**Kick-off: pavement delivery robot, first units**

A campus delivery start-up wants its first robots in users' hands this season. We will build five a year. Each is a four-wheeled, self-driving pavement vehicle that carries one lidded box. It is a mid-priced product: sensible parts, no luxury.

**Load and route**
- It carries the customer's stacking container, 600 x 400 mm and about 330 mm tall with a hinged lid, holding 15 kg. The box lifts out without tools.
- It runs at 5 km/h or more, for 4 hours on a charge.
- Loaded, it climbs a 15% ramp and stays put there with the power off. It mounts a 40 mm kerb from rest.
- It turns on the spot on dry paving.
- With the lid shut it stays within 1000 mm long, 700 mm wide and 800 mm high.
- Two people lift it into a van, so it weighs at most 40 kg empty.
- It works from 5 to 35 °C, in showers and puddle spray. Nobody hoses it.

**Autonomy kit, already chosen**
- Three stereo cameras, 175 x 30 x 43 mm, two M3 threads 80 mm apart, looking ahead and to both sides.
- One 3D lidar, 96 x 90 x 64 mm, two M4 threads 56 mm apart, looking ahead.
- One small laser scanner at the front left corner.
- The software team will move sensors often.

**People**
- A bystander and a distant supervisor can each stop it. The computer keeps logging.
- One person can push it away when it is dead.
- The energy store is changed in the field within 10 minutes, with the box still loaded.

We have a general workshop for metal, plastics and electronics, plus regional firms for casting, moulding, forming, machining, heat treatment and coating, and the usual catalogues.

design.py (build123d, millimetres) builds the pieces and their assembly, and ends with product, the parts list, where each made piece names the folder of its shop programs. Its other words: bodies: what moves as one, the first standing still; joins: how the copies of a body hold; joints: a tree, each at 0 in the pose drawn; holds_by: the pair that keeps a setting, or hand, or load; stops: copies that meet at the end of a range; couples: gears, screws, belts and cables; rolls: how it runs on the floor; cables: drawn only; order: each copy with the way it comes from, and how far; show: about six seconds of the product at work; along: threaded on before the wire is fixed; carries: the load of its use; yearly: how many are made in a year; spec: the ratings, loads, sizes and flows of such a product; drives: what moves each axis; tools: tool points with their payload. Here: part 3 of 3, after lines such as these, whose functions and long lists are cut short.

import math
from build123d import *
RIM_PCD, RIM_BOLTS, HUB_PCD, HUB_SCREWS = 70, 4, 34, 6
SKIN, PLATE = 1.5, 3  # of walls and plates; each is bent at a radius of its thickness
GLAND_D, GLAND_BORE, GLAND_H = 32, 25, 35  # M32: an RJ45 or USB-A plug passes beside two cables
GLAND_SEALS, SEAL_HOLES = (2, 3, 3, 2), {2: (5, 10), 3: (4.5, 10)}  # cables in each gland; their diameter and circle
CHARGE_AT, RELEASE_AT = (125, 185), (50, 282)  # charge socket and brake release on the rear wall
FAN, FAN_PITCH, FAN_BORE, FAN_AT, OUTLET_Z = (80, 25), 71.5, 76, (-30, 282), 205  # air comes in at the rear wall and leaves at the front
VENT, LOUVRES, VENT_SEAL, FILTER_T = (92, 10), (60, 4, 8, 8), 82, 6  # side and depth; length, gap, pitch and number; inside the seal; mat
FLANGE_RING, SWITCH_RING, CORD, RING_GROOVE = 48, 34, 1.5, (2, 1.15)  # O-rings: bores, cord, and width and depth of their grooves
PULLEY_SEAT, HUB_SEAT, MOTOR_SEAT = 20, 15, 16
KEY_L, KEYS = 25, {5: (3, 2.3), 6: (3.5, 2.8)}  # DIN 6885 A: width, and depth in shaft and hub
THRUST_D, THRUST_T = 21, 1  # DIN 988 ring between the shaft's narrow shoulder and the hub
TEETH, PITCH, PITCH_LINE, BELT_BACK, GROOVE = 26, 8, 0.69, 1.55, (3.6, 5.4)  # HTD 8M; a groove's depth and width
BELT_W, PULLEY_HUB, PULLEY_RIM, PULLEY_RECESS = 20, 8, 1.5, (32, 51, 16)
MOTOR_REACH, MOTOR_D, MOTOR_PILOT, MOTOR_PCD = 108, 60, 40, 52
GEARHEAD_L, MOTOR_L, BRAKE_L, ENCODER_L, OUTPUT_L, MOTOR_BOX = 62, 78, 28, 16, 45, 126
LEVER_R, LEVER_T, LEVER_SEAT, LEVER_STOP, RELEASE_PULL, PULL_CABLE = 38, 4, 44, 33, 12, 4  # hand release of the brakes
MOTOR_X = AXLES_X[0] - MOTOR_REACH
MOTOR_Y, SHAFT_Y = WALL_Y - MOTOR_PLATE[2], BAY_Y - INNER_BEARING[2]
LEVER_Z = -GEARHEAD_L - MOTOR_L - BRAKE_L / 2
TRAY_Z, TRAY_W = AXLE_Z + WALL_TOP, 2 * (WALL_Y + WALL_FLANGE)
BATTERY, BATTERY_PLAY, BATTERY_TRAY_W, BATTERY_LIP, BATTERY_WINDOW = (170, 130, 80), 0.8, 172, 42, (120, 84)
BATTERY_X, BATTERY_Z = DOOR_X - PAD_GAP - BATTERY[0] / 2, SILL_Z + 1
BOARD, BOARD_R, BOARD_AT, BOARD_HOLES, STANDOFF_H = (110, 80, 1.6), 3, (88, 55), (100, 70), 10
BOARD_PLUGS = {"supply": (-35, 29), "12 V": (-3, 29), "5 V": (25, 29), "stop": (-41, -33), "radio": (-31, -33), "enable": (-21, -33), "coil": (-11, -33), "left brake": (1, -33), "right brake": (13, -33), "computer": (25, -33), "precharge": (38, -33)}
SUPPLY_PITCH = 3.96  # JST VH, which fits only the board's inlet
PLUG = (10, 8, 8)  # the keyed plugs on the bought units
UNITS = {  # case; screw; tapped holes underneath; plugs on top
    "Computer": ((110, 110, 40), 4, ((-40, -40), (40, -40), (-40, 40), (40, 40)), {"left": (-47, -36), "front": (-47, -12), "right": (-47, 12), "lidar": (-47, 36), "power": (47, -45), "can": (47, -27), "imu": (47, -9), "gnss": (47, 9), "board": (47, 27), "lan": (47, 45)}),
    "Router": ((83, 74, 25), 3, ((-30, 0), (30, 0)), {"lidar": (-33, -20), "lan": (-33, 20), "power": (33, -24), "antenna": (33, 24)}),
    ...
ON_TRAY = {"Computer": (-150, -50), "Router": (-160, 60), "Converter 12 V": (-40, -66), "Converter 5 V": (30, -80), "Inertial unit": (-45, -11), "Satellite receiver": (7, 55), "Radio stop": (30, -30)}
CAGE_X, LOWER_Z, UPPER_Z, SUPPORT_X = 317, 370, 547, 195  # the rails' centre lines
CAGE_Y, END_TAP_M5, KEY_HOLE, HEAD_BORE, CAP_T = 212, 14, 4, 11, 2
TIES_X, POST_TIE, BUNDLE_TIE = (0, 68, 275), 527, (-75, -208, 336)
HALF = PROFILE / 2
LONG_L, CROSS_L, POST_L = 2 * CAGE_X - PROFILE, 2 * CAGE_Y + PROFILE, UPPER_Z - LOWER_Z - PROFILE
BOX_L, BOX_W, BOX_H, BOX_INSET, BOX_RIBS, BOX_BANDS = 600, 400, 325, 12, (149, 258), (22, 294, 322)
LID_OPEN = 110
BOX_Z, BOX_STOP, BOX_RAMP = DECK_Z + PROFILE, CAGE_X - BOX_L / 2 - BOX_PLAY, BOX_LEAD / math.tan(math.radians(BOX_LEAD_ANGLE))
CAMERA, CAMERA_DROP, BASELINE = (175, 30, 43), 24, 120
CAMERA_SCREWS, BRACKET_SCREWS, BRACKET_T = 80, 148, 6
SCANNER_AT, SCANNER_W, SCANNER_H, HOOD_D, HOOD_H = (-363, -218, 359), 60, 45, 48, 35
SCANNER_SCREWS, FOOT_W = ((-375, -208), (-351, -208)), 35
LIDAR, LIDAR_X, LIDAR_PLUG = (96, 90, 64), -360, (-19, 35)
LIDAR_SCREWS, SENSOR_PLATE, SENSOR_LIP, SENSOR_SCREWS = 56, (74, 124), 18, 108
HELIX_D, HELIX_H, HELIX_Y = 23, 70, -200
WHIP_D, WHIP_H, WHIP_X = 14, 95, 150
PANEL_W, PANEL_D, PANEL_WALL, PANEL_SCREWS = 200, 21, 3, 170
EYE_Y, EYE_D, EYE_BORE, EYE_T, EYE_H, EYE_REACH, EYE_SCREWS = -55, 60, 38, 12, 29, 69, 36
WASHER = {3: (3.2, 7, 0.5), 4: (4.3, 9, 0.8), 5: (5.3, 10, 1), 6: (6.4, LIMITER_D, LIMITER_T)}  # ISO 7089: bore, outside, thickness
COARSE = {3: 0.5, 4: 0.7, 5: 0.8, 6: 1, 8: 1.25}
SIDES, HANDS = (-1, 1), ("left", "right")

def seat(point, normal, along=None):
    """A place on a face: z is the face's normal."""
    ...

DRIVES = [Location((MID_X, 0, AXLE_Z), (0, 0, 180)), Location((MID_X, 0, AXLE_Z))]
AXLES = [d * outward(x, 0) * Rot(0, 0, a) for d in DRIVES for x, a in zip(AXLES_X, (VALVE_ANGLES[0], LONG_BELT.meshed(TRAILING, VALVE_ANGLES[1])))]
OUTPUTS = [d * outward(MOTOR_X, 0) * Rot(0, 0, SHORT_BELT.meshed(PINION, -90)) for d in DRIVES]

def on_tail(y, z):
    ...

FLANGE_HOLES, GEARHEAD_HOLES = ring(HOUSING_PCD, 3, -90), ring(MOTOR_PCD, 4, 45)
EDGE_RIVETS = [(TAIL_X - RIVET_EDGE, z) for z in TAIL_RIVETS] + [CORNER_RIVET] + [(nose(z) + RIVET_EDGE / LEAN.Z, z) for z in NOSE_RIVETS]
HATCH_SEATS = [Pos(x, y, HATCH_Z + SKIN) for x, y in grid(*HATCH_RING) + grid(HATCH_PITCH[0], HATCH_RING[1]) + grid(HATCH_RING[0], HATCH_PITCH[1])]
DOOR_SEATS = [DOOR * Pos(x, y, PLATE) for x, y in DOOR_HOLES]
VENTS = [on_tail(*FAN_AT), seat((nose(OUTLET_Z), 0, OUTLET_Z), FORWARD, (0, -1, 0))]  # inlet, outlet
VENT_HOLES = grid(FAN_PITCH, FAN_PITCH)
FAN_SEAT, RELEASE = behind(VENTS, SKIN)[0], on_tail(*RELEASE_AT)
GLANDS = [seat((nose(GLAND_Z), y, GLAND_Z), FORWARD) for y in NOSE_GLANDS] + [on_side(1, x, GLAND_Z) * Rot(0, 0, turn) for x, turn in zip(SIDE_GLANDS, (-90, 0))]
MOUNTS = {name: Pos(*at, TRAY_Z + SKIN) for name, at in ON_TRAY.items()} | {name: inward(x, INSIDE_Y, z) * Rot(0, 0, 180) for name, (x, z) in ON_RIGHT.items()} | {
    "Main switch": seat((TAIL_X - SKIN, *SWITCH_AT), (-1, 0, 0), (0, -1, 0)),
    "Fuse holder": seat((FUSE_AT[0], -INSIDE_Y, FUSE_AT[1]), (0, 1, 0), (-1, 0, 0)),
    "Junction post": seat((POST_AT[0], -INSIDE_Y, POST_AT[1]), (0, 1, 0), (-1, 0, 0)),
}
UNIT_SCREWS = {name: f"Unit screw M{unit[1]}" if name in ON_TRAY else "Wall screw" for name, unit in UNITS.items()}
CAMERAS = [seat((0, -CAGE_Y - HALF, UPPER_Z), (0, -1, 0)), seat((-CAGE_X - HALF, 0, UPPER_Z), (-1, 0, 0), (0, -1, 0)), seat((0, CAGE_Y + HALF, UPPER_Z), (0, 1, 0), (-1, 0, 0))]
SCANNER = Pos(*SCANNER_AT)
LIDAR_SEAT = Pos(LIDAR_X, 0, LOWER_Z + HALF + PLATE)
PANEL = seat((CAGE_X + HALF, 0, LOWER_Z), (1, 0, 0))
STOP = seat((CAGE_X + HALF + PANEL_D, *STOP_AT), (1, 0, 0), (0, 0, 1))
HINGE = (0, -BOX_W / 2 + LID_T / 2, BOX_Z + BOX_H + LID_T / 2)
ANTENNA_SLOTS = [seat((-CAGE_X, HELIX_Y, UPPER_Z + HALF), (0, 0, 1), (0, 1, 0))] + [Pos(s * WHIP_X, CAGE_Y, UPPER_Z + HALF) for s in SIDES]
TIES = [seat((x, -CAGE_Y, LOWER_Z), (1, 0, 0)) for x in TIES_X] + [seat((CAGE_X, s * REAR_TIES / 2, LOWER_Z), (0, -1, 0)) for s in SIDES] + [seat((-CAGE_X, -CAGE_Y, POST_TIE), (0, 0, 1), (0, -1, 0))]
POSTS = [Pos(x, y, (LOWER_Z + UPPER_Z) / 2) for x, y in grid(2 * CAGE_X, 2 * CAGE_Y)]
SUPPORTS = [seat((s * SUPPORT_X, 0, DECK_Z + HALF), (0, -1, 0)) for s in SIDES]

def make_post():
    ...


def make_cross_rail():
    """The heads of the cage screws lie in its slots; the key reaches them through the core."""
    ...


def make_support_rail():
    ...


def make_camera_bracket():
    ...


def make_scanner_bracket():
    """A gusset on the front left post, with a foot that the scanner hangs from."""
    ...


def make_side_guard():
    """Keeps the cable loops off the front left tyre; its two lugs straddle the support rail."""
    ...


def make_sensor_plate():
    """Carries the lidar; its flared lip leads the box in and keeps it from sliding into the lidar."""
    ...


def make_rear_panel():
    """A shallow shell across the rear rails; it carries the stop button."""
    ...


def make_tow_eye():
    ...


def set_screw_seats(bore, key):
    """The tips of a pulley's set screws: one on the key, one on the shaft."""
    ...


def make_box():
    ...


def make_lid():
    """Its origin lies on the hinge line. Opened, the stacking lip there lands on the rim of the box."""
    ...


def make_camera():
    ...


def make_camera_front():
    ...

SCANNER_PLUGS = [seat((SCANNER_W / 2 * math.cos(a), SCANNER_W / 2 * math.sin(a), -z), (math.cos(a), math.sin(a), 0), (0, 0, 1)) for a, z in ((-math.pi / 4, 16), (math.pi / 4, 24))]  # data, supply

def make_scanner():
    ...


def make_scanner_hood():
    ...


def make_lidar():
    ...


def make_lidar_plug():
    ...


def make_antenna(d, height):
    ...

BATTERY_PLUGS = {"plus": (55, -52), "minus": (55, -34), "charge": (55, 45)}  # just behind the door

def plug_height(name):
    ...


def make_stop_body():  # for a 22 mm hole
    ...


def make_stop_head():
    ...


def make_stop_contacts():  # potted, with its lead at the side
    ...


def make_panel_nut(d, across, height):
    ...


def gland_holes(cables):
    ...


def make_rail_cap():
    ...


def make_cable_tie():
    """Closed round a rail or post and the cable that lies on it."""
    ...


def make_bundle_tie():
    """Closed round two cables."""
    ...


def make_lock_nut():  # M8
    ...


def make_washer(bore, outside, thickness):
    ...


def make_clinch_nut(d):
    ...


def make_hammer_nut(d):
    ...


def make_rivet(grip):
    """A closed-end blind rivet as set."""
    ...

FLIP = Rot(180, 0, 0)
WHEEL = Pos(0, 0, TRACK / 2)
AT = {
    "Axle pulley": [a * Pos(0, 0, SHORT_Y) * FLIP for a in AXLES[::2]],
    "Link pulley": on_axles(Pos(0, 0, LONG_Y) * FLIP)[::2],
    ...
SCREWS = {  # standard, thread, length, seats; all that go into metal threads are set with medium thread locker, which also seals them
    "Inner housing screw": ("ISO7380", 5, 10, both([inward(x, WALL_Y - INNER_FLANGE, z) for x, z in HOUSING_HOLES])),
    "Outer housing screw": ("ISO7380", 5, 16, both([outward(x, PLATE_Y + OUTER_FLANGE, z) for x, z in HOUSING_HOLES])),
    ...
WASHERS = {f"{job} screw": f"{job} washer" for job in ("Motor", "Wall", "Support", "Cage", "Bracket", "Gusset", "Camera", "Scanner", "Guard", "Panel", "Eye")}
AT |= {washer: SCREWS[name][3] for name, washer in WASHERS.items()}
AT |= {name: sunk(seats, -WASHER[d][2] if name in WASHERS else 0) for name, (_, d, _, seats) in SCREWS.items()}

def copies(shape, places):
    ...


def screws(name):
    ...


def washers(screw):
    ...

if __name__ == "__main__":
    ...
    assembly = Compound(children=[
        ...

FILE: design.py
        *copies(make_cross_rail(), [seat((s * CAGE_X, 0, z), (0, -1, 0)) for z in (LOWER_Z, UPPER_Z) for s in SIDES]),  # Cross rail
        *copies(make_post(), POSTS),  # Post
        *copies(make_support_rail(), SUPPORTS),  # Support rail
        *copies(make_rail_cap(), AT["Rail cap"]),  # Rail cap
        *copies(make_cable_tie(), TIES),  # Cable tie
        seat(BUNDLE_TIE, (1, 0, 0)) * make_bundle_tie(),  # Bundle tie-1
        Pos(0, 0, BOX_Z) * make_box(),  # Box-1
        Pos(*HINGE) * make_lid(),  # Lid-1
        *copies(make_camera_bracket(), CAMERAS),  # Camera bracket
        *copies(make_camera(), AT["Camera"]),  # Camera
        *copies(make_camera_front(), AT["Camera"]),  # Camera front
        Location() * make_scanner_bracket(),  # Scanner bracket-1
        SCANNER * make_scanner(),  # Scanner-1
        SCANNER * make_scanner_hood(),  # Scanner hood-1
        Location() * make_side_guard(),  # Side guard-1
        Pos(-CAGE_X, 0, LOWER_Z + HALF) * make_sensor_plate(),  # Sensor plate-1
        LIDAR_SEAT * make_lidar(),  # Lidar-1
        LIDAR_SEAT * make_lidar_plug(),  # Lidar plug-1
        ANTENNA_SLOTS[0] * make_antenna(HELIX_D, HELIX_H),  # Helix antenna-1
        *copies(make_antenna(WHIP_D, WHIP_H), ANTENNA_SLOTS[1:]),  # Radio antenna
        PANEL * make_rear_panel(),  # Rear panel-1
        Pos(CAGE_X, EYE_Y, LOWER_Z + HALF) * make_tow_eye(),  # Tow eye-1
        STOP * make_stop_body(),  # Stop body-1
        STOP * make_stop_head(),  # Stop head-1
        STOP * make_stop_contacts(),  # Stop contacts-1
        STOP * Pos(0, 0, -PANEL_WALL) * FLIP * make_panel_nut(22, 27, 6),  # Stop nut-1
        *copies(make_hammer_nut(4), AT["Hammer nut M4"]),  # Hammer nut M4
        *copies(make_hammer_nut(5), AT["Hammer nut M5"]),  # Hammer nut M5
        *copies(make_clinch_nut(5), AT["Wall nut"]),  # Wall nut
        *copies(make_clinch_nut(5), AT["Panel nut"]),  # Panel nut
        *copies(make_clinch_nut(5), AT["Support nut"]),  # Support nut
        *copies(make_clinch_nut(4), AT["Deck nut"]),  # Deck nut
        *copies(make_clinch_nut(4), AT["Hatch nut"]),  # Hatch nut
        *copies(make_clinch_nut(4), AT["Door nut"]),  # Door nut
        *copies(make_clinch_nut(4), AT["Tray nut"]),  # Tray nut
        *copies(make_clinch_nut(4), AT["Floor nut"]),  # Floor nut
        *copies(make_rivet(2 * SKIN), AT["Side rivet"]),  # Side rivet
        *copies(make_rivet(2 * SKIN + PLATE), AT["Plate rivet"]),  # Plate rivet
        *copies(make_rivet(SKIN + PLATE), AT["Foot rivet"]),  # Foot rivet
        *copies(make_washer(*WASHER[6]), AT["Deck limiter"]),  # Deck limiter
        *copies(make_washer(*WASHER[6]), AT["Hatch limiter"]),  # Hatch limiter
        *copies(make_washer(*WASHER[6]), AT["Door limiter"]),  # Door limiter
        *washers("Motor screw"),  # Motor washer
        *washers("Wall screw"),  # Wall washer
        *washers("Support screw"),  # Support washer
        *washers("Cage screw"),  # Cage washer
        *washers("Bracket screw"),  # Bracket washer
        *washers("Gusset screw"),  # Gusset washer
        *washers("Camera screw"),  # Camera washer
        *washers("Scanner screw"),  # Scanner washer
        *washers("Guard screw"),  # Guard washer
        *washers("Panel screw"),  # Panel washer
        *washers("Eye screw"),  # Eye washer
        *copies(make_lock_nut(), AT["Rim nut"]),  # Rim nut
        *screws("Inner housing screw"),  # Inner housing screw
        *screws("Outer housing screw"),  # Outer housing screw
        *screws("Inner spacer screw"),  # Inner spacer screw
        *screws("Outer spacer screw"),  # Outer spacer screw
        *screws("Plate screw"),  # Plate screw
        *screws("Arm screw"),  # Arm screw
        *screws("Idler screw"),  # Idler screw
        *screws("Gearhead screw"),  # Gearhead screw
        *screws("Motor screw"),  # Motor screw
        *screws("Hub screw"),  # Hub screw
        *screws("Rim bolt"),  # Rim bolt
        *screws("End screw"),  # End screw
        *screws("Strap screw"),  # Strap screw
        *screws("Tray screw"),  # Tray screw
        *screws("Board screw"),  # Board screw
        *screws("Unit screw M3"),  # Unit screw M3
        *screws("Unit screw M4"),  # Unit screw M4
        *screws("Wall screw"),  # Wall screw
        *screws("Hatch screw"),  # Hatch screw
        *screws("Door screw"),  # Door screw
        *screws("Fan screw"),  # Fan screw
        *screws("Vent screw"),  # Vent screw
        *screws("Deck screw"),  # Deck screw
        *screws("Rail screw"),  # Rail screw
        *screws("Post screw"),  # Post screw
        *screws("Support screw"),  # Support screw
        *screws("Cage screw"),  # Cage screw
        *screws("Bracket screw"),  # Bracket screw
        *screws("Gusset screw"),  # Gusset screw
        *screws("Camera screw"),  # Camera screw
        *screws("Scanner screw"),  # Scanner screw
        *screws("Guard screw"),  # Guard screw
        *screws("Sensor plate screw"),  # Sensor plate screw
        *screws("Lidar screw"),  # Lidar screw
        *screws("Panel screw"),  # Panel screw
        *screws("Eye screw"),  # Eye screw
    ])


# ======== Cables ========
def flowing(*points):
    """A slack run through the points."""
    p = [Vector(q) for q in points]
    ways = [(b - a).normalized() for a, b in zip(p, p[1:])]
    return [(q, (m + n).normalized()) for q, m, n in zip(p, ways[:1] + ways, ways + ways[-1:])]


def routed(radius, *points):
    """Straight runs between the points, with a bend at each."""
    p = [Vector(q) for q in points]
    run = [(p[0], (p[1] - p[0]).normalized())]
    for a, b, c in zip(p, p[1:], p[2:]):
        m, n = (b - a).normalized(), (c - b).normalized()
        cut = min(radius * math.tan(math.radians(m.get_angle(n)) / 2), (b - run[-1][0]).length - 1, (c - b).length - 1)
        run += [(b - m * cut, m), (b + n * cut, n)] if cut > 1 else []
    return run + [(p[-1], (p[-1] - p[-2]).normalized())]


def cable(d, colour, run):
    return {"d": d, "finish": f"{colour} rubber", "through": [["frame", [round(v, 2) for v in p], [round(v, 3) for v in way]] for p, way in run]}


def spot(place, x=0, y=0, z=0):
    return (place * Pos(x, y, z)).position


def port(unit, plug):
    if unit == "Safety board":
        return Pos(*BOARD_AT, TRAY_Z + STANDOFF_H + BOARD[2]) * Pos(*BOARD_PLUGS[plug])
    if unit == "Battery":
        return Pos(BATTERY_X, 0, BATTERY_Z) * Pos(*BATTERY_PLUGS[plug], BATTERY[2] + PLUG[2])
    return MOUNTS[unit] * Pos(*UNITS[unit][3][plug], plug_height(unit) + PLUG[2])


def tail(end, level, d):
    """A plug and the corner before it: up at the loom's level, or out from the wall."""
    p = end.position
    return [p, Vector(p.X, p.Y, level) if spot(end, z=1).Z - p.Z > 0.5 else spot(end, z=8 + 5 * d)]


def inside(d, colour, start, end, level, *via):
    return cable(d, colour, routed(3.5 * d, *tail(start, level, d), *via, *tail(end, level, d)[::-1]))


def outside(colour, points, gland, hole, hand, end, level, *via):
    """From a sensor, round a quarter turn into its gland, and on to its plug inside."""
    d, mouth = SEAL_HOLES[GLAND_SEALS[gland]][0], GLANDS[gland] * Pos(*gland_holes(GLAND_SEALS[gland])[hole])
    radius = 26 - hand * gland_holes(GLAND_SEALS[gland])[hole][0]
    clear = GLAND_H + 5
    turn = [spot(mouth, hand * radius * (1 - math.cos(a)), 0, clear + radius * math.sin(a)) for a in (math.pi / 2, math.pi / 4)]
    return cable(d, colour, flowing(*points, *turn, spot(mouth, z=clear))[:-1] + routed(3.5 * d, spot(mouth, z=clear), spot(mouth, z=-35), *via, *tail(end, level, d)[::-1]))


def motor_plug(side, x, y):
    return DRIVES[side] * Pos(MOTOR_X + x, MOTOR_Y - MOTOR_BOX + y, MOTOR_D / 2 + 8)


def pull_cable(side, level, *via):
    """From the release knob, through the stop on a brake, to that brake's lever."""
    knob, lever = RELEASE * Pos(SIDES[side] * (PULL_CABLE / 2 + 0.2), 0, -20) * FLIP, AT["Gearmotor"][side] * seat((LEVER_R, -LEVER_T, LEVER_Z), (0, -1, 0))
    run = cable(PULL_CABLE, "grey", routed(30, knob.position, spot(knob, z=60), *via, *tail(lever, level, PULL_CABLE)[::-1]))
    run["through"][0][0], run["through"][-1][0] = "brake release", f"{HANDS[side]} brake lever"
    return run


PLUG_Z, PLUG_OUT = UPPER_Z - CAMERA_DROP - 7, 6
ANTENNA_Z = UPPER_Z + HALF + 6
BOARD_PORT = {name: port("Safety board", name) for name in BOARD_PLUGS}

# Rails, with source, voltage and current:
#   Battery, 21 to 29.4 V, 40 A: battery > fuse 40 A > main switch > contactor > motor controller, 6 mm2; it returns by the junction post.
#   Board supply, 24 V, 4.5 A: main switch > fuse 10 A (6 mm2 so far) > safety board, whose fuses feed both converters and the stop chain, 1.5 mm2.
#   Charging, 29.4 V, 4 A: socket > fuse 5 A > the charge port of the battery's protection board, two cores of 1 mm2.
#   12 V, 6 A: converter > computer 2.5 A; converter > fuses 1 A > scanner 0.4 A and fan 0.2 A.   5 V, 3 A: converter > router 1.5 A, radio stop 0.2 A.
#   Stop chain, 24 V, 0.7 A: board > stop button > radio stop > the watchdog's high-side switch > precharge, contactor coil, the controller's enable input and both brakes.
#   Precharge, 2.9 A at first, for 0.2 s at most: board, 10 ohm > fuse 3 A > the contactor's output. The contactor closes at 90 % of the battery's voltage;
#   if the output stays live after a stop it has welded, and the watchdog gives no enable. A diode on this lead takes back what the motors generate.
# On the board, only leads of one job share a kind of plug: the supply, each converter, the stop contacts, the switched outputs, precharge and computer have their own.
# Each motor: phases (2.5 mm2, 20 A peak) and Hall and encoder lead from the controller; its brake lead from the safety board, which holds the coil at 60 %.
# The release lever's switch opens that coil's lead, so the board sees a brake that is released by hand and lets nothing drive.
# Cameras, inertial unit and satellite receiver: USB from the computer. Lidar: Ethernet with power. Scanner: Ethernet. Controller: CAN. The computer feeds its own fan.
# Router, radio stop and satellite receiver each have an antenna on the cage, outside the metal chassis.
CABLES = [
    outside("black", [(0, -CAGE_Y - PLUG_OUT, PLUG_Z), (1, -218, 498), (15, -227, 450), (14, -229, 410), (0, -229, 368), (-24, -224, 345), (-60, -208, 339), (-75, -208, 338.5), (-90, -206, 338), (-140, -188, 330), (-200, -186, 326), (-276, -189, 322), (-324, -166, 320), (-349, -112, 301)], 0, 0, -1, port("Computer", "left"), 305),
    outside("#20262e", [spot(LIDAR_SEAT, LIDAR_PLUG[0], -LIDAR[1] / 2 - 26, LIDAR_PLUG[1]), (-379, -110, 418), (-382, -180, 410), (-383, -228, 396), (-368, -258, 376), (-338, -268, 358), (-312, -250, 324), (-296, -226, 300), (-294, -198, 292), (-316, -152, 298), (-341, -104, 286)], 0, 1, -1, port("Computer", "lidar"), 300),
    outside("#3f6b35", [spot(SCANNER * SCANNER_PLUGS[0], z=6), spot(SCANNER * SCANNER_PLUGS[0], z=18), (-305, -258, 343), (-281, -239, 332), (-264, -225, 310), (-262, -208, 293), (-280, -188, 290), (-304, -160, 291), (-330, -100, 272), (-346, -45, 270)], 1, 1, -1, port("Router", "lidar"), 290),
    outside("black", [spot(SCANNER * SCANNER_PLUGS[1], z=6), spot(SCANNER * SCANNER_PLUGS[1], z=18), (-322, -155, 332), (-346, -105, 318), (-360, -55, 300)], 1, 0, -1, port("Sensor fuses", "scanner"), 0),
    outside("black", [(-CAGE_X - PLUG_OUT, 0, PLUG_Z), (-323, 2, 498), (-330, 35, 470), (-336, 75, 430), (-343, 93, 370), (-350, 88, 310)], 1, 2, 1, port("Computer", "front"), 320),
    outside("black", [(-CAGE_X, HELIX_Y + HELIX_D / 2, ANTENNA_Z), (-321, -172, 563), (-336, -162, 562), (-348, -177, 560), (-340, -201, 553), (-331, -211, 538), (-330, -212, POST_TIE), (-333, -215, 510), (-344, -229, 484), (-350, -238, 455), (-339, -239, 415), (-318, -234, 370), (-292, -222, 342), (-250, -213, 326), (-195, -212, 321), (-140, -212, 324), (-90, -209, 332), (-75, -208, 333.5), (-60, -208, 334), (-36, -205, 346), (-14, -211, 356), (0, -212, 357), (68, -212, 357), (110, -212, 353), (160, -212, 336), (195, -212, 331), (240, -212, 349), (262, -212, 356), (285, -212, 357), (309, -201, 356), (317, -175, 357), (317, -150, 357), (317, -120, 357), (317, 120, 357), (317, 150, 357), (319, 175, 355), (327, 208, 336), (318, 233, 312)], 3, 0, 1, port("Satellite receiver", "antenna"), 322, (255, 100, 322)),
    outside("black", [(0, CAGE_Y + PLUG_OUT, PLUG_Z), (1, 218, 498), (10, 229, 440), (17, 237, 372)], 2, 2, 1, port("Computer", "right"), 314),
    outside("black", [(-WHIP_X, CAGE_Y + WHIP_D / 2, ANTENNA_Z), (-149, 240, 556), (-138, 248, 525), (-65, 246, 430), (6, 246, 368)], 2, 1, 1, port("Router", "antenna"), 290),
    outside("black", [(WHIP_X, CAGE_Y + WHIP_D / 2, ANTENNA_Z), (149, 240, 556), (140, 248, 525), (85, 244, 430), (34, 242, 368)], 2, 0, 1, port("Radio stop", "antenna"), 306),
    outside("black", [spot(STOP, 0, -14.75, -24), spot(STOP, 0, -50, -24), (326, 125, 395), (342, 165, 382), (338, 214, 336)], 3, 1, 1, BOARD_PORT["stop"], 256, (262, 105, 296), (220, 66, 256)),
    inside(6, "red", port("Battery", "plus"), port("Fuse holder", "in"), 228),
    inside(6, "red", port("Fuse holder", "out"), port("Main switch", "in"), 0, (280, -90, 324), (280, 60, 324), (236, 110, 306)),
    inside(6, "red", port("Main switch", "out"), port("Contactor", "in"), 0, (225, 80, 275)),
    inside(6, "red", port("Contactor", "out"), port("Motor controller", "plus"), 0, (10, 76, 284)),
    inside(6, "black", port("Battery", "minus"), port("Junction post", "stud"), 236, (262, -60, 250)),
    inside(6, "black", port("Junction post", "stud"), port("Motor controller", "minus"), 0, (-25, -100, 326)),
    inside(5, "black", on_tail(*CHARGE_AT) * FLIP * Pos(0, 0, SKIN + 12), port("Fuse block", "socket"), 0, (235, 112, 212), (150, 108, 216)),
    inside(5, "black", port("Fuse block", "battery"), port("Battery", "charge"), 226, (100, 74, 234)),
    inside(6, "red", port("Main switch", "branch"), port("Fuse block", "in"), 0, (170, 98, 240)),
    inside(6, "red", port("Contactor", "link"), port("Fuse block", "link"), 0),
    inside(3, "red", port("Fuse block", "precharge"), BOARD_PORT["precharge"], 250),
    inside(3.5, "yellow", BOARD_PORT["enable"], port("Motor controller", "enable"), 240),
    inside(3, "red", port("Fuse block", "board"), BOARD_PORT["supply"], 264),
    inside(3, "black", port("Junction post", "stud"), BOARD_PORT["supply"] * Pos(0, -SUPPLY_PITCH), 278, (110, -90, 300)),
    inside(5, "red", BOARD_PORT["12 V"], port("Converter 12 V", "in"), 266),
    inside(4, "red", BOARD_PORT["5 V"], port("Converter 5 V", "in"), 258),
    inside(3.5, "yellow", BOARD_PORT["radio"], port("Radio stop", "contact"), 246),
    inside(3.5, "yellow", BOARD_PORT["coil"], port("Contactor", "coil"), 272),
    inside(3.5, "yellow", BOARD_PORT["left brake"], motor_plug(0, 3, 3.5), 252),
    inside(3.5, "yellow", BOARD_PORT["right brake"], motor_plug(1, 3, 3.5), 244),
    inside(3, "grey", BOARD_PORT["computer"], port("Computer", "board"), 274),
    inside(7, "orange", motor_plug(0, 0, -3), port("Motor controller", "left"), 296),
    inside(7, "orange", motor_plug(1, 0, -3), port("Motor controller", "right"), 296),
    inside(4.5, "grey", motor_plug(0, -3, 3.5), port("Motor controller", "left encoder"), 236),
    inside(4.5, "grey", motor_plug(1, -3, 3.5), port("Motor controller", "right encoder"), 236),
    inside(4, "grey", port("Computer", "can"), port("Motor controller", "can"), 280, (-70, 50, 256)),
    inside(5, "red", port("Converter 12 V", "computer"), port("Computer", "power"), 270),
    inside(5, "red", port("Converter 12 V", "fuses"), port("Sensor fuses", "in"), 276, (-180, 70, 262)),
    inside(3, "red", port("Sensor fuses", "fan"), FAN_SEAT * Pos(0, 0, FAN[1]), 0, (-120, 90, 318), (200, -10, 312)),
    inside(3.5, "red", port("Converter 5 V", "router"), port("Router", "power"), 284),
    inside(3, "red", port("Converter 5 V", "radio"), port("Radio stop", "power"), 242),
    inside(3.5, "black", port("Inertial unit", "data"), port("Computer", "imu"), 264),
    inside(3.5, "black", port("Satellite receiver", "data"), port("Computer", "gnss"), 268),
    inside(5, "blue", port("Router", "lan"), port("Computer", "lan"), 278),
    pull_cable(0, 288, (150, 40, 288)),
    pull_cable(1, 286),
]


# ======== Order of assembly ========
def named(name, first=0, count=1):
    return [f"{name}-{k + 1}" for k in range(first, first + count)]


def share(k, counts):
    """The k-th lot of each of these pieces, given how many make a lot."""
    return [copy for name, count in counts.items() for copy in named(name, k * count, count)]


def normal(place):
    return [round(v, 4) + 0 for v in spot(place, z=1) - place.position]


def put(names, way=None, travel=40):
    return {"put": names} | ({"from": list(way), "travel": travel} if way else {})


def fasten(name, first=0, count=None, bare=False):
    """Fasteners go in along their own axes, washers first, one step for each direction."""
    if name in WASHERS and not bare:
        return fasten(WASHERS[name], first, count) + fasten(name, first, count, bare=True)
    lots, travel = {}, SCREWS[name][2] + 2 if name in SCREWS else 12
    for k in range(first, first + (count or len(AT[name]))):
        lots.setdefault(tuple(normal(AT[name][k])), []).extend(named(name, k))
    return [put(names, way, travel) for way, names in lots.items()]


def lowered(names, place, reach):
    """Let down into the open chassis, then pushed onto a wall."""
    return {"put": names, "path": [[reach * v for v in normal(place)], [0, 0, 170]]}


def hammer(name):
    """Hammer nuts drop into their slots and turn a quarter."""
    return [put(named(name, k), normal(p), 8) | {"turn": {"at": list(p.position), "axis": normal(p), "angle": 90}} for k, p in enumerate(AT[name])]


def aside(name, steps, way=None, travel=40, path=None):
    return [{"group": name, "steps": steps}, put([f"@{name}"], way, travel) | ({"path": path} if path else {})]


def unit_screws(unit):
    before = [name for name in list(UNITS)[: list(UNITS).index(unit)] if UNIT_SCREWS[name] == UNIT_SCREWS[unit]]
    return fasten(UNIT_SCREWS[unit], sum(len(UNITS[name][2]) for name in before), len(UNITS[unit][2]))


ABOVE, BELOW, AHEAD, ASTERN = (0, 0, 1), (0, 0, -1), (-1, 0, 0), (1, 0, 0)
WHEELS = ("left front wheel", "left rear wheel", "right rear wheel", "right front wheel")  # as AXLES
SEALS = {2: "Two-hole seal", 3: "Three-hole seal"}
GEARMOTOR = {"Gearhead": 1, "Motor": 1, "Motor brake": 1, "Brake lever": 1, "Motor encoder": 1, "Motor shaft": 1}


def rings(size, k):
    return share(k, {f"{size} outer ring": 1, f"{size} inner ring": 1})


def pulley(name, k):
    return share(k, {name: 1, f"{name} set screws": 1})


def link_pulley(a):
    return pulley(("Link pulley", "Plain pulley")[a % 2], a // 2)


def key_step(name, k, axis):
    return put(named(name, k), normal(axis * Rot(0, 90, 0)), 8)


def wall_steps(s):
    out, back = (0, SIDES[s], 0), (0, -SIDES[s], 0)
    steps = [put(named("Inner wall", s)), *fasten("Wall nut", 10 * s, 10), *fasten("Tray nut", 2 * s, 2)]
    for a in (2 * s, 2 * s + 1):
        steps += aside(f"inner housing {a + 1}", [put(named("Inner housing", a)), put(rings("6003", a), out, 15)], back, 15)
    steps += [*fasten("Inner housing screw", 6 * s, 6), put(named("Spacer", 2 * s, 2), out), *fasten("Inner spacer screw", 2 * s, 2)]
    return [*aside(f"{HANDS[s]} wall", steps, ABOVE, 260), *fasten("Foot rivet", 4 * s, 4)]


def side_steps(s):
    out, rivets = (0, SIDES[s], 0), len(EDGE_RIVETS)
    panel = [put([f"{HANDS[s].title()} panel-1"]), *fasten("Panel nut", 9 * s, 9), *fasten("Deck nut", 4 * s, 4), *fasten("Support nut", 2 * s, 2)]
    return [*aside(f"{HANDS[s]} side", panel, out, 100), *fasten("Side rivet", rivets * s, rivets), put(named("Axle plate", s), out), *fasten("Plate rivet", 4 * s, 4), *fasten("Outer spacer screw", 2 * s, 2), *fasten("Plate screw", 3 * s, 3)]


def drive_steps(s):
    """The whole drive goes into the riveted chassis, and comes out the same way. The gearmotor drops into its notch.
    Pulleys and belts are let down into the bay, and each shaft slides through them from outside with its 6203.
    Only one ring of each bearing is tight, and that is pressed on the bench."""
    out, back = (0, SIDES[s], 0), (0, -SIDES[s], 0)
    up = [[0, 0, 110], [0, 40 * back[1], 0], [0, 0, 140]]
    motor = [put(share(s, GEARMOTOR)), put(named("Motor plate", s), out, 55), *fasten("Gearhead screw", 4 * s, 4), key_step("Motor key", s, OUTPUTS[s]), put(pulley("Motor pulley", s), out)]
    steps = [*aside(f"{HANDS[s]} gearmotor", motor, ABOVE, 260), *fasten("Motor screw", 4 * s, 4)]
    steps += [{"put": pulley("Axle pulley", s), "path": [[0, 26 * out[1], 0], *up]}, *[{"put": link_pulley(a), "path": up} for a in (2 * s, 2 * s + 1)]]
    steps += [{"put": named(belt, s), "in_place": "threaded"} for belt in ("Short belt", "Long belt")]  # endless and looped on
    for a in (2 * s, 2 * s + 1):
        shaft = [put(named("Wheel shaft", a)), put(rings("6203", a), out, 75), key_step("Link key", a, AXLES[a])] + [key_step("Axle key", s, AXLES[a])] * (a == 2 * s)
        steps += aside(f"axle {a + 1}", shaft, out, 100)
        steps += aside(f"outer housing {a + 1}", [put(named("Outer housing", a)), put(named("Shaft seal", a), back, 25), put(named("Flange seal", a), back, 8)], out, 75)
    idler = [put(named("Idler roller", s)), put(rings("608", 2 * s), back, 23), put(rings("608", 2 * s + 1), back, 16), put(named("Idler arm", s), out, 10), *fasten("Idler screw", s, 1)]
    steps += [*fasten("Outer housing screw", 6 * s, 6), *aside(f"{HANDS[s]} idler", idler, path=[[0, 4 * back[1], 0], [0, 0, 90], [0, 30 * back[1], 0], [0, 0, 160]])]
    return steps + [put(named("Slot cover", s), out)] + fasten("Arm screw", 2 * s, 2)


def battery_tray_steps():
    return [*aside("battery tray", [put(["Battery tray-1"]), put(["Battery pad-1"], ASTERN)], path=[[0, 0, 110], [-30, 0, 0], [0, 0, 150]]), put(named("Battery strap", 0, 2), ABOVE, 260), *fasten("Strap screw")]


def battery_steps():
    """It slides into the finished robot from behind."""
    door = aside("battery door", [put(["Battery door-1"]), put(["Battery pad-2"], AHEAD)], ASTERN)
    return [put(["Battery-1"], ASTERN, 200), put(["Door gasket-1"], ASTERN), *fasten("Door limiter"), *door, *fasten("Door screw")]


def electrics_steps():
    steps = [lowered(["Charge socket-1"], on_tail(*CHARGE_AT) * FLIP, 40), put(["Charge socket nut-1"], ASTERN, 15), put(["Charge cap-1"], ASTERN, 15)]
    steps += [put(share(k, {"Vent": 1, "Vent filter": 1, "Vent seal": 1}), normal(place)) for k, place in enumerate(VENTS)] + [lowered(["Fan-1"], FAN_SEAT, 30), *fasten("Fan screw"), *fasten("Vent screw")]
    steps += [lowered(["Release body-1"], RELEASE * FLIP, 30), put(["Release nut-1"], ASTERN, 15), put(["Release knob-1"], ASTERN, 30)]
    tray = [put(["Electronics tray-1"]), put(named("Standoff", 0, 4), BELOW, 12), put(["Safety board-1"], ABOVE), *fasten("Board screw")]
    for unit in ON_TRAY:
        tray += [put([f"{unit}-1"], ABOVE, 80), *unit_screws(unit)]
    steps += aside("tray", tray, ABOVE, 160) + fasten("Tray screw")
    for unit in MOUNTS:
        if unit not in ON_TRAY:
            steps += [lowered([f"{unit}-1"] + ["Switch knob-1", "Switch seal-1"] * (unit == "Main switch"), MOUNTS[unit], 50), *unit_screws(unit)]
    for k, cables in enumerate(GLAND_SEALS):
        steps += [put(named("Gland", k) + named(SEALS[cables], GLAND_SEALS[:k].count(cables)), normal(GLANDS[k]), 12), lowered(named("Gland nut", k), AT["Gland nut"][k], 30)]
    return steps


def frame_steps(level):
    """Two cross rails slide over the heads of the screws in two long rails."""
    steps = [put(named("Cross rail", 2 * level))]
    for s in (0, 1):
        k = 2 * level + s
        steps += aside(f"long rail {k + 1}", [put(named("Long rail", k)), *fasten("Rail screw", 2 * k, 2)], (0, SIDES[s], 0), 25)
    return steps + [put(named("Cross rail", 2 * level + 1), (0, 1, 0), CROSS_L)]


def cage_steps():
    steps = frame_steps(0)
    for k in range(4):
        steps += aside(f"post {k + 1}", [put(named("Post", k)), *fasten("Post screw", 2 * k, 2)], (0, SIDES[k % 2], 0), 25)
    steps += aside("upper frame", frame_steps(1), (0, 1, 0), CROSS_L) + hammer("Hammer nut M5") + hammer("Hammer nut M4")
    steps += [put(named("Support rail", 0, 2), BELOW), *fasten("Support screw"), *fasten("Rail cap")]
    return aside("cage", steps, ABOVE) + fasten("Cage screw")


def sensor_steps():
    steps = []
    for k, place in enumerate(CAMERAS):
        steps += aside(f"camera {k + 1}", [put(named("Camera bracket", k)), put(share(k, {"Camera": 1, "Camera front": 1}), normal(place)), *fasten("Camera screw", 2 * k, 2)], normal(place))
    steps += aside("scanner", [put(["Scanner bracket-1"]), put(["Scanner-1", "Scanner hood-1"], BELOW), *fasten("Scanner screw")], (0, -1, 0), 60) + fasten("Bracket screw") + fasten("Gusset screw")
    steps += aside("lidar", [put(["Sensor plate-1"]), put(["Lidar-1", "Lidar plug-1"], ABOVE), *fasten("Lidar screw")], AHEAD) + fasten("Sensor plate screw")
    steps += [put(["Side guard-1"], BELOW, 25), *fasten("Guard screw"), put(["Helix antenna-1", *named("Radio antenna", 0, 2)], ABOVE, 10), put(["Tow eye-1"], ASTERN), *fasten("Eye screw")]
    panel = [put(["Rear panel-1"]), put(["Stop body-1", "Stop head-1"], ASTERN, 20), put(["Stop nut-1"], AHEAD, 25), put(["Stop contacts-1"], AHEAD, 20)]
    return steps + aside("rear panel", panel, ASTERN, 120) + fasten("Panel screw") + [{"put": named("Cable tie", 0, len(TIES)) + ["Bundle tie-1"], "in_place": "tied"}]


def wheel_steps(a):
    # Tyre and tube slide onto the outer rim half; only the valve is threaded through its hole
    out, back = (0, SIDES[a // 2], 0), (0, -SIDES[a // 2], 0)
    wheel = [put(named("Rim half", 2 * a)), {"put": share(a, {"Tyre": 1, "Inner tube": 1}), "in_place": "threaded"}, put(named("Rim half", 2 * a + 1), back, 60), *fasten("Rim bolt", RIM_BOLTS * a, RIM_BOLTS), *fasten("Rim nut", RIM_BOLTS * a, RIM_BOLTS)]
    hub = [put(named("Thrust ring", a), out, 45), key_step("Hub key", a, AXLES[a]), put(named("Hub", a), out, 45), put(named("Hub cap", a), out, 10), *fasten("End screw", a, 1)]
    return hub + aside(WHEELS[a], wheel, out, 70) + fasten("Hub screw", HUB_SCREWS * a, HUB_SCREWS)


# ======== Product ========
def made(folder, material, finish):
    return {"folder": folder, "material": material, "finish": finish}


def bought(name, material, finish, grams, threads=(), **more):
    return {"bought": name, "material": material, "finish": finish, "grams": grams} | ({"threads": list(threads)} if threads else {}) | more


def thread(d, low, high, points=((0, 0),), male=False, pitch=None):
    return [{"male": male, "d": d, "pitch": pitch or COARSE[d], "from": [x, y, low], "to": [x, y, high]} for x, y in points]


def pulley_pieces(name, bore, key, grams, form="two flanges"):
    sold = f"timing pulley HTD 8M, {TEETH} teeth, {BELT_W} mm belt, bore {bore}, keyway, recessed, {form}"
    over_key, on_shaft = set_screw_seats(bore, key)
    tips = (over_key, on_shaft * Pos(0, 0, 0.4))
    radial = lambda male: [{"male": male, "d": 5, "pitch": COARSE[5], "from": list(t.position), "to": list(spot(t, z=6))} for t in tips]
    return {name: bought(sold, "aluminium 6061", "aluminium", grams, radial(False)), f"{name} set screws": bought(sold, "steel 45H", "black steel", 1.5, radial(True))}


SHEET, BAR, EXTRUSION, BLACK = "aluminium 5052-H32", "aluminium 6061-T6", "aluminium 6063-T6", "#141414 paint"
FOAM, SHAFTING, PRINTED, ACETAL = "foam", "stainless steel 420", "PETG", "acetal (POM)"  # the foam is soft closed-cell EPDM
BOX_GREY, PRINT_GREY, STAINLESS = "#a3adb8 plastic", "#b4bbc4 plastic", "stainless steel"
GEARMOTOR_SOLD = "brushless gear motor 60 mm, 24 V 200 W, 3000 rpm, 25:1, reinforced output bearings for 1000 N radial at mid-shaft, encoder, 0.3 N m 5 W spring brake with hand release and its switch"
TYRE_SOLD = "pneumatic tyre 11 x 4.00-4 turf tread with inner tube, 280 x 100, 130 kg"
BOX_SOLD = "Euro container 600 x 400 x 335 with hinged lid"
CAMERA_SOLD = "stereo camera 120 mm baseline, USB 3, 5 V 2 W, IP66"
SCANNER_SOLD = "2D laser scanner 270 deg, Ethernet, 12 V 4 W, IP67"
LIDAR_SOLD = "solid-state 3D lidar, power over Ethernet, 10 W, IP67"
STOP_SOLD = "latching mushroom emergency stop, 22 mm hole, potted NC contact 3 A, 30 deep, IP67"
SWITCH_SOLD = "rotary battery switch 48 V 100 A, with panel seal, IP66"
CHARGE_SOLD = "round charging socket M16 x 1, 3 female contacts, 125 V 7 A, with cap"
RELEASE_SOLD = "twist-lock pull knob M16 x 1 with two Bowden cables, 12 mm stroke, sealed"
VENT_SOLD = "louvred vent with filter mat and seal for 80 mm fans, M4 inserts, IP54"
GLAND_SOLD = "cable gland M32 x 1.5 with slit multi-hole seal, nylon, IP68"
UNITS_SOLD = {  # as sold, finish, grams
    "Computer": ("embedded Linux computer with GPU, PoE port and fan, 12 V 25 W", "dark grey paint", 520),
    "Router": ("LTE and WLAN router module, 5 V 7 W", "aluminium", 125),
    "Converter 12 V": ("potted DC converter 24 V to 12 V 6 A", "aluminium", 160),
    "Converter 5 V": ("potted DC converter 24 V to 5 V 3 A", "black plastic", 40),
    "Inertial unit": ("inertial measurement unit, USB, 5 V 0.3 W", "#d9641e paint", 15),
    "Satellite receiver": ("RTK satellite receiver, USB, 5 V 0.6 W", "#28508c paint", 45),
    "Radio stop": ("radio stop receiver 868 MHz with relay 30 V 2 A, 5 V 1 W", "yellow plastic", 45),
    "Motor controller": ("two-channel brushless motor controller 24 V, 2 x 20 A, CAN, torque-off enable input", "blackened steel", 250),
    "Contactor": ("DC contactor 50 A, coil 18 to 32 V 4 W", "black plastic", 130),
    "Main switch": (SWITCH_SOLD, "black plastic", 90),
    "Fuse block": ("three-way blade fuse block with fuses 10 A, 5 A and 3 A, 32 V", "black plastic", 42),
    "Sensor fuses": ("two-way blade fuse block with two fuses 1 A, 32 V", "black plastic", 30),
    "Fuse holder": ("fuse holder with MIDI fuse 40 A 58 V", "black plastic", 35),
    "Junction post": ("insulated junction post M6, 100 A", "black plastic", 18),
}

product = {
    "name": "Autonomous delivery robot",
    "yearly": 5,
    "pieces": {
        "Tub": made("tub", SHEET, BLACK),
        "Left panel": made("left_panel", SHEET, BLACK),
        "Right panel": made("right_panel", SHEET, BLACK),
        "Axle plate": made("axle_plate", SHEET, "#1c1c1c paint"),
        "Slot cover": made("slot_cover", SHEET, "#1c1c1c paint"),
        "Deck": made("deck", SHEET, BLACK),
        "Gasket": made("gasket", FOAM, "black foam"),
        "Hatch": made("hatch", SHEET, BLACK),
        "Hatch gasket": made("hatch_gasket", FOAM, "black foam"),
        "Battery door": made("battery_door", SHEET, BLACK),
        "Door gasket": made("door_gasket", FOAM, "black foam"),
        "Inner wall": made("inner_wall", SHEET, "aluminium"),
        "Spacer": made("spacer", BAR, "aluminium"),
        "Outer housing": made("outer_housing", BAR, "black anodised aluminium"),
        "Inner housing": made("inner_housing", BAR, "aluminium"),
        "Wheel shaft": made("wheel_shaft", SHAFTING, STAINLESS),
        "Motor plate": made("motor_plate", BAR, "aluminium"),
        "Idler arm": made("idler_arm", BAR, "aluminium"),
        "Idler roller": made("idler_roller", ACETAL, "black plastic"),
        "Hub": made("hub", BAR, "black anodised aluminium"),
        "Hub cap": made("hub_cap", BAR, "black anodised aluminium"),
        "Rim half": made("rim_half", SHEET, "#0c0c0c paint"),
        "Battery tray": made("battery_tray", SHEET, "aluminium"),
        "Battery strap": made("battery_strap", SHEET, "aluminium"),
        "Battery pad": made("battery_pad", FOAM, "dark grey foam"),
        "Electronics tray": made("electronics_tray", SHEET, "aluminium"),
        "Safety board": made("safety_board", "FR4", "green"),
        "Long rail": made("long_rail", EXTRUSION, "aluminium"),
        "Cross rail": made("cross_rail", EXTRUSION, "aluminium"),
        "Post": made("post", EXTRUSION, "aluminium"),
        "Support rail": made("support_rail", EXTRUSION, "aluminium"),
        "Camera bracket": made("camera_bracket", PRINTED, "#55534f plastic"),
        "Scanner bracket": made("scanner_bracket", PRINTED, PRINT_GREY),
        "Side guard": made("side_guard", PRINTED, PRINT_GREY),
        "Sensor plate": made("sensor_plate", SHEET, BLACK),
        "Rear panel": made("rear_panel", PRINTED, "#161616 plastic"),
        "Tow eye": made("tow_eye", PRINTED, "#f8692c plastic"),
        "Tyre": bought(TYRE_SOLD, "rubber", "#26272a rubber", 900),
        "Inner tube": bought(TYRE_SOLD, "butyl rubber", "black rubber", 190, flexible=True),
        "Gearhead": bought(GEARMOTOR_SOLD, "steel and aluminium", "steel", 880, thread(5, 0, -9, GEARHEAD_HOLES)),
        "Motor": bought(GEARMOTOR_SOLD, "steel and copper", "black paint", 850),
        "Motor brake": bought(GEARMOTOR_SOLD, "steel", "zinc steel", 185),
        "Brake lever": bought(GEARMOTOR_SOLD, "steel", "zinc steel", 20),
        "Motor encoder": bought(GEARMOTOR_SOLD, "pa6", "black plastic", 35),
        "Motor shaft": bought(GEARMOTOR_SOLD, "steel C45", "steel", 98),
        **pulley_pieces("Axle pulley", PULLEY_SEAT, 6, 143),
        **pulley_pieces("Link pulley", PULLEY_SEAT, 6, 143),
        **pulley_pieces("Plain pulley", PULLEY_SEAT, 6, 135, "no flanges"),
        **pulley_pieces("Motor pulley", MOTOR_SEAT, 5, 145, "no flanges"),
        "Short belt": bought("timing belt round-tooth 8 mm, 20 wide, endless, 424 long, 53 teeth", "rubber", "black rubber", 47, flexible=True),
        "Long belt": bought("timing belt round-tooth 8 mm, 20 wide, endless, 920 long, 115 teeth", "rubber", "black rubber", 103, flexible=True),
        **{f"{size} {race} ring": {"bought": f"BEARING {size}"} for size in ("6203", "6003", "608") for race in ("outer", "inner")},
        "Flange seal": {"bought": f"ORING {FLANGE_RING}x{CORD}"},
        "Shaft seal": bought("rotary shaft seal 17 x 30 x 7, type A, nbr", "rubber", "black rubber", 7.4),
        **{name: bought(f"parallel key DIN6885 A {w} x {w} x {KEY_L}, steel C45", "steel C45", "bright steel", 0.187 * w * w) for name, w in (("Axle key", 6), ("Link key", 6), ("Hub key", 5), ("Motor key", 5))},
        "Battery": bought("lithium-ion battery 25.2 V 22 Ah 554 Wh, 45 A, with protection board and thermistor", "lithium cells", "#2458b0 plastic", 2700),
        **{name: bought(sold, "electronics", finish, grams, thread(UNITS[name][1], 0, 2 * UNITS[name][1], UNITS[name][2])) for name, (sold, finish, grams) in UNITS_SOLD.items()},
        "Switch knob": bought(SWITCH_SOLD, "pa6", "red plastic", 9),
        "Switch seal": bought(SWITCH_SOLD, "rubber", "black rubber", 0.3),
        "Release body": bought(RELEASE_SOLD, "aluminium", "aluminium", 14, thread(16, -SKIN, 5, male=True, pitch=1)),
        "Release knob": bought(RELEASE_SOLD, "pa6", "yellow plastic", 12),
        "Release nut": bought(RELEASE_SOLD, "brass, nickel plated", "nickel", 1.4, thread(16, 0, 2, pitch=1)),
        "Fan": bought("axial fan 80 x 80 x 25, 12 V 2 W, 64 m3/h", "PBT", "black plastic", 80),
        "Vent": bought(VENT_SOLD, "ABS", "black plastic", 44, thread(4, 0, VENT[1], VENT_HOLES)),
        "Vent filter": bought(VENT_SOLD, "foam", "black foam", 1.5),
        "Vent seal": bought(VENT_SOLD, "foam", "black foam", 0.3),
        "Charge socket": bought(CHARGE_SOLD, "zinc alloy, nickel plated", "nickel", 12, thread(16, 0, 11.5, male=True, pitch=1)),
        "Charge socket nut": bought(CHARGE_SOLD, "brass, nickel plated", "nickel", 1.4, thread(16, 0, 2, pitch=1)),
        "Charge cap": bought(CHARGE_SOLD, "rubber", "black rubber", 1.5),
        "Gland": bought(GLAND_SOLD, "pa6", "black plastic", 24, thread(GLAND_D, 0, -10, male=True, pitch=1.5)),
        **{name: bought(GLAND_SOLD, "rubber", "black rubber", 5) for name in SEALS.values()},
        "Gland nut": bought(GLAND_SOLD, "pa6", "black plastic", 5, thread(GLAND_D, 0, 7, pitch=1.5)),
        "Standoff": {"bought": f"STANDOFF M3x{STANDOFF_H}"},
        "Box": bought(BOX_SOLD, "PP", BOX_GREY, 2700),
        "Lid": bought(BOX_SOLD, "PP", "#b2bdc9 plastic", 690),
        "Camera": bought(CAMERA_SOLD, "aluminium", "#5c5a56 paint", 200, thread(3, 0, 6, [(s * CAMERA_SCREWS / 2, 0) for s in SIDES])),
        "Camera front": bought(CAMERA_SOLD, "glass", "#0a0a0a plastic", 25),
        "Scanner": bought(SCANNER_SOLD, "aluminium", "#585e66 paint", 200, thread(3, 0, -6, [(x - SCANNER_AT[0], y - SCANNER_AT[1]) for x, y in SCANNER_SCREWS])),
        "Scanner hood": bought(SCANNER_SOLD, "PC", "#0a0a0a plastic", 50),
        "Lidar": bought(LIDAR_SOLD, "aluminium", "#222224 paint", 480, thread(4, 0, 7, [(0, s * LIDAR_SCREWS / 2) for s in SIDES])),
        "Lidar plug": bought(LIDAR_SOLD, "pa6", "#77746e plastic", 15),
        "Helix antenna": bought("satellite helix antenna with M5 stud", "ASA", "#2b2b29 plastic", 30, thread(5, 0, -5, male=True)),
        "Radio antenna": bought("stub antenna 700 to 2700 MHz with M5 stud", "ASA", "black plastic", 18, thread(5, 0, -5, male=True)),
        "Stop body": bought(STOP_SOLD, "pa6", "black plastic", 14, thread(22, -13, -0.5, male=True, pitch=1.5)),
        "Stop head": bought(STOP_SOLD, "pa6", "#8e1b22 plastic", 9),
        "Stop nut": bought(STOP_SOLD, "pa6", "grey plastic", 4, thread(22, 0, 6, pitch=1.5)),
        "Stop contacts": bought(STOP_SOLD, "pa6", "grey plastic", 28),
        "Rail cap": bought("end cap for profile 20 x 20, barbed peg", "pa6", "#303234 plastic", 1),
        **{name: bought("cable tie 3.6 x 140, nylon, 180 N", "pa66", "black plastic", grams, flexible=True) for name, grams in (("Cable tie", 0.7), ("Bundle tie", 0.3))},
        **{f"Hammer nut M{d}": bought(f"hammer nut for profile 20, slot 6, M{d}, steel", "mild steel", "zinc steel", 1.1, thread(d, 1.3, -3.1)) for d in (4, 5)},
        **{name: {"bought": "CLINCH M5"} for name in ("Wall nut", "Panel nut", "Support nut")},
        **{name: {"bought": "CLINCH M4"} for name in ("Deck nut", "Hatch nut", "Door nut", "Tray nut", "Floor nut")},
        **{name: bought(f"closed-end dome-head blind rivet ISO 15973, 4 x {length}", "aluminium AlMg3.5", "aluminium", 0.7, set=True) for name, length in (("Side rivet", 8), ("Foot rivet", 9.5), ("Plate rivet", 11))},
        **{washer: {"bought": f"ISO7089 M{SCREWS[name][1]}", "finish": STAINLESS} for name, washer in WASHERS.items() if name != "Wall screw"},
        "Wall washer": {"bought": "NYLON M4"},  # seals the screw's hole
        **{name: {"bought": "ISO7089 M6", "finish": STAINLESS} for name in ("Deck limiter", "Hatch limiter", "Door limiter")},
        "Thrust ring": bought(f"support ring DIN 988, {HUB_SEAT} x {THRUST_D} x {THRUST_T}, stainless", "stainless steel 304", STAINLESS, 1.3),
        "Rim nut": {"bought": "ISO7040 M8", "finish": "zinc steel"},
        **{name: {"bought": f"{standard} M{d}x{length}", "finish": "blackened steel" if name == "End screw" else STAINLESS} for name, (standard, d, length, _) in SCREWS.items()},
    },
    "bodies": {
        "frame": ["Tub-1"],
        **{wheel: share(a, {"Wheel shaft": 1, "6203 inner ring": 1, "6003 inner ring": 1, "Link key": 1, "Hub key": 1, "Thrust ring": 1, "Hub": 1, "Hub cap": 1, "End screw": 1, "Rim half": 2, "Tyre": 1, "Inner tube": 1, "Hub screw": HUB_SCREWS, "Rim bolt": RIM_BOLTS, "Rim nut": RIM_BOLTS})
           + link_pulley(a) + (named("Axle key", a // 2) + pulley("Axle pulley", a // 2)) * (a % 2 == 0) for a, wheel in enumerate(WHEELS)},
        **{f"{hand} output": share(s, {"Motor shaft": 1, "Motor key": 1}) + pulley("Motor pulley", s) for s, hand in enumerate(HANDS)},
        **{f"{hand} idler": share(s, {"Idler roller": 1, "608 outer ring": 2}) for s, hand in enumerate(HANDS)},
        **{f"{hand} brake lever": named("Brake lever", s) for s, hand in enumerate(HANDS)},
        "brake release": ["Release knob-1"],
        "lid": ["Lid-1"],
        "stop button": ["Stop head-1"],
        "main switch": ["Switch knob-1"],
    },
    "joins": [
        *[[nut, sheet, "press"] for s, panel in enumerate(("Left panel-1", "Right panel-1")) for sheet, counts in ((f"Inner wall-{s + 1}", {"Wall nut": 10, "Tray nut": 2}), (panel, {"Panel nut": 9, "Deck nut": 4, "Support nut": 2})) for nut in share(s, counts)],
        *[[nut, "Tub-1", "press"] for nut in named("Deck nut", 8, 4) + named("Floor nut", 0, 4) + named("Door nut", 0, len(DOOR_SEATS))],
        *[[nut, "Deck-1", "press"] for nut in named("Hatch nut", 0, len(HATCH_SEATS))],
        *[[standoff, "Electronics tray-1", "press"] for standoff in named("Standoff", 0, 4)],
        *[[f"{a}-{k}", f"{b}-{k}", "press"] for k in (1, 2, 3, 4) for a, b in (("6003 outer ring", "Inner housing"), ("6203 inner ring", "Wheel shaft"), ("Shaft seal", "Outer housing"))],
        *[[f"608 outer ring-{k + 1}", f"Idler roller-{k // 2 + 1}", "press"] for k in range(4)],
        *[[f"Tyre-{k // 2 + 1}", f"Rim half-{k + 1}", "press"] for k in range(8)],  # the beads are stretched on, and the air holds them against the flanges
        # The rivets carry these seams; the glue is polyurethane sealant, which also fills the bend reliefs
        *[[panel, other, "glue"] for s, panel in enumerate(("Left panel-1", "Right panel-1")) for other in ("Tub-1", f"Axle plate-{s + 1}")],
        *[[f"Rail cap-{k + 1}", f"Support rail-{k // 2 + 1}", "press"] for k in range(4)],
        *[[f"Battery pad-{k + 1}", carrier, "glue"] for k, carrier in enumerate(("Battery tray-1", "Battery door-1"))],  # self-adhesive
        *[[f"Cable tie-{k + 1}", rail, "tie"] for k, rail in enumerate(["Long rail-1"] * len(TIES_X) + ["Cross rail-2"] * 2 + ["Post-1"])],
        *[["Box-1", rail, "rests"] for rail in named("Support rail", 0, 2)],
    ],
    "joints": [
        *[{"name": name, "type": "hinge", "on": "frame", "moves": name, "at": list(place.position), "axis": [0, -1, 0]} for name, place in (
            *[(wheel, axle * WHEEL) for wheel, axle in zip(WHEELS, AXLES)],
            *[(f"{hand} output", place) for hand, place in zip(HANDS, AT["Gearmotor"])],
            *[(f"{hand} idler", place) for hand, place in zip(HANDS, AT["Idler"])])],
        {"name": "brake release", "type": "slide", "on": "frame", "moves": "brake release", "at": list(RELEASE.position), "axis": ASTERN, "range": [0, RELEASE_PULL], "holds_by": ["Release knob-1", "Release body-1"]},
        *[{"name": f"{hand} brake lever", "type": "hinge", "on": "frame", "moves": f"{hand} brake lever", "at": list(spot(place, z=LEVER_Z)), "axis": normal(place * FLIP), "range": [0, math.degrees(RELEASE_PULL / LEVER_R)]} for hand, place in zip(HANDS, AT["Gearmotor"])],
        {"name": "lid", "type": "hinge", "on": "frame", "moves": "lid", "at": HINGE, "axis": [1, 0, 0], "range": [0, LID_OPEN], "holds_by": "hand"},
        {"name": "stop button", "type": "slide", "on": "frame", "moves": "stop button", "at": list(STOP.position), "axis": AHEAD, "range": [0, 5], "holds_by": ["Stop head-1", "Stop body-1"]},  # it latches, and a twist lets it go
        {"name": "main switch", "type": "hinge", "on": "frame", "moves": "main switch", "at": list(MOUNTS["Main switch"].position), "axis": ASTERN, "range": [0, 90], "holds_by": ["Switch knob-1", "Main switch-1"]},
    ],
    "stops": [{"joint": "lid", "at": angle, "between": ["Lid-1", "Box-1"]} for angle in (0, LID_OPEN)],
    "couples": [couple for s, hand in enumerate(HANDS) for couple in (
        {"follows": f"{hand} brake lever", "drive": "brake release", "ratio": math.degrees(1 / LEVER_R), "cable": True},
        {"follows": f"{hand} output", "drive": WHEELS[2 * s], "between": [f"Motor pulley-{s + 1}", f"Axle pulley-{s + 1}"], "belt": f"Short belt-{s + 1}"},
        {"follows": WHEELS[2 * s + 1], "drive": WHEELS[2 * s], "between": [f"Plain pulley-{s + 1}", f"Link pulley-{s + 1}"], "belt": f"Long belt-{s + 1}"},
        {"follows": f"{hand} idler", "drive": WHEELS[2 * s], "between": [f"Idler roller-{s + 1}", f"Link pulley-{s + 1}"], "belt": f"Long belt-{s + 1}", "crossed": True})],  # the belt is open: the idler runs on its back
    "rolls": {"along": AHEAD, "wheels": [[wheel, f"Tyre-{a + 1}"] for a, wheel in enumerate(WHEELS)]},
    # 200 W at 3000 rpm through 25:1 gives 14 N m at 120 rpm, which is 6.3 km/h; the controller's 20 A give 24 N m.
    # Loaded (49 kg), a 15 % slope asks 5 N m a side, and a turn on the spot 17 for the 3 s that it takes (grip 0.9), 22 on that slope.
    # The peak pulls 725 N in a belt that bears 800, and 23.5 from the gearhead's face.
    # The brakes give 8.3 N m a side: they hold on 12 degrees (7 N m) and stop it at 0.25 g, with 39 N m about the front axle against 82
    # (60 with the load 150 forward). Dragged against them it takes 119 N; the knob on the rear wall frees them without power.
    # Kerbs: 80 high at most when loaded, with the load low in the box. The inertial unit cuts the torque beyond 20 degrees of pitch.
    "drives": [{"joint": WHEELS[2 * s], "by": [f"Gearhead-{s + 1}", f"Motor shaft-{s + 1}"], "rated": 14, "peak": 24, "speed": 720, "brake": True} for s in (0, 1)],
    "tools": [{"on": "Box-1", "at": [0, 0, BOX_Z + BOX_H / 2], "payload_kg": 15}],
    "carries": [{"on": ["Box-1"], "newtons": 150}],
    "cables": CABLES,
    "order": [
        put(["Tub-1"]), *[{"put": named("Deck nut", 8 + 2 * k, 2), "path": [[0, 0, -10], [-30 * s, 0, 0], [0, 0, 30]]} for k, s in enumerate(SIDES)], *fasten("Floor nut"), lowered(named("Door nut", 0, len(DOOR_SEATS)), AT["Door nut"][0], 40),
        *wall_steps(0), *wall_steps(1), *side_steps(0), *side_steps(1), *drive_steps(0), *drive_steps(1), *battery_tray_steps(), *electrics_steps(),
        put(["Gasket-1"], ABOVE), *fasten("Deck limiter"), *aside("deck", [put(["Deck-1"]), *fasten("Hatch nut")], ABOVE), *fasten("Deck screw"),
        *cage_steps(), *sensor_steps(), *[step for a in range(4) for step in wheel_steps(a)],
        put(["Hatch gasket-1"], ABOVE, 320), *fasten("Hatch limiter"), put(["Hatch-1"], ABOVE, 320), *fasten("Hatch screw"),
        *battery_steps(), put(["Box-1", "Lid-1"], ABOVE, 280),
    ],
    "show": [{"move": {"roll": 700}, "seconds": 2}, {"move": {"lid": 105}, "seconds": 1.2}, {"move": {"lid": 0}, "seconds": 1}, {"move": {"roll": 0}, "seconds": 2}],
    # Standing it takes 72 W (computer, sensors, radios and fan 62 ahead of the converters; coils and controller 10), and rolling loaded 46 more: 90 % of 554 Wh last 4.2 h.
    # About 60 W stay inside; 20 m3/h through the filters and the walls together keep it 6 K over the outside air.
    "spec": {"grams": 30000, "size": [825, 600, 701], "volts": 24, "watts": 118, "run_hours": 4},
}
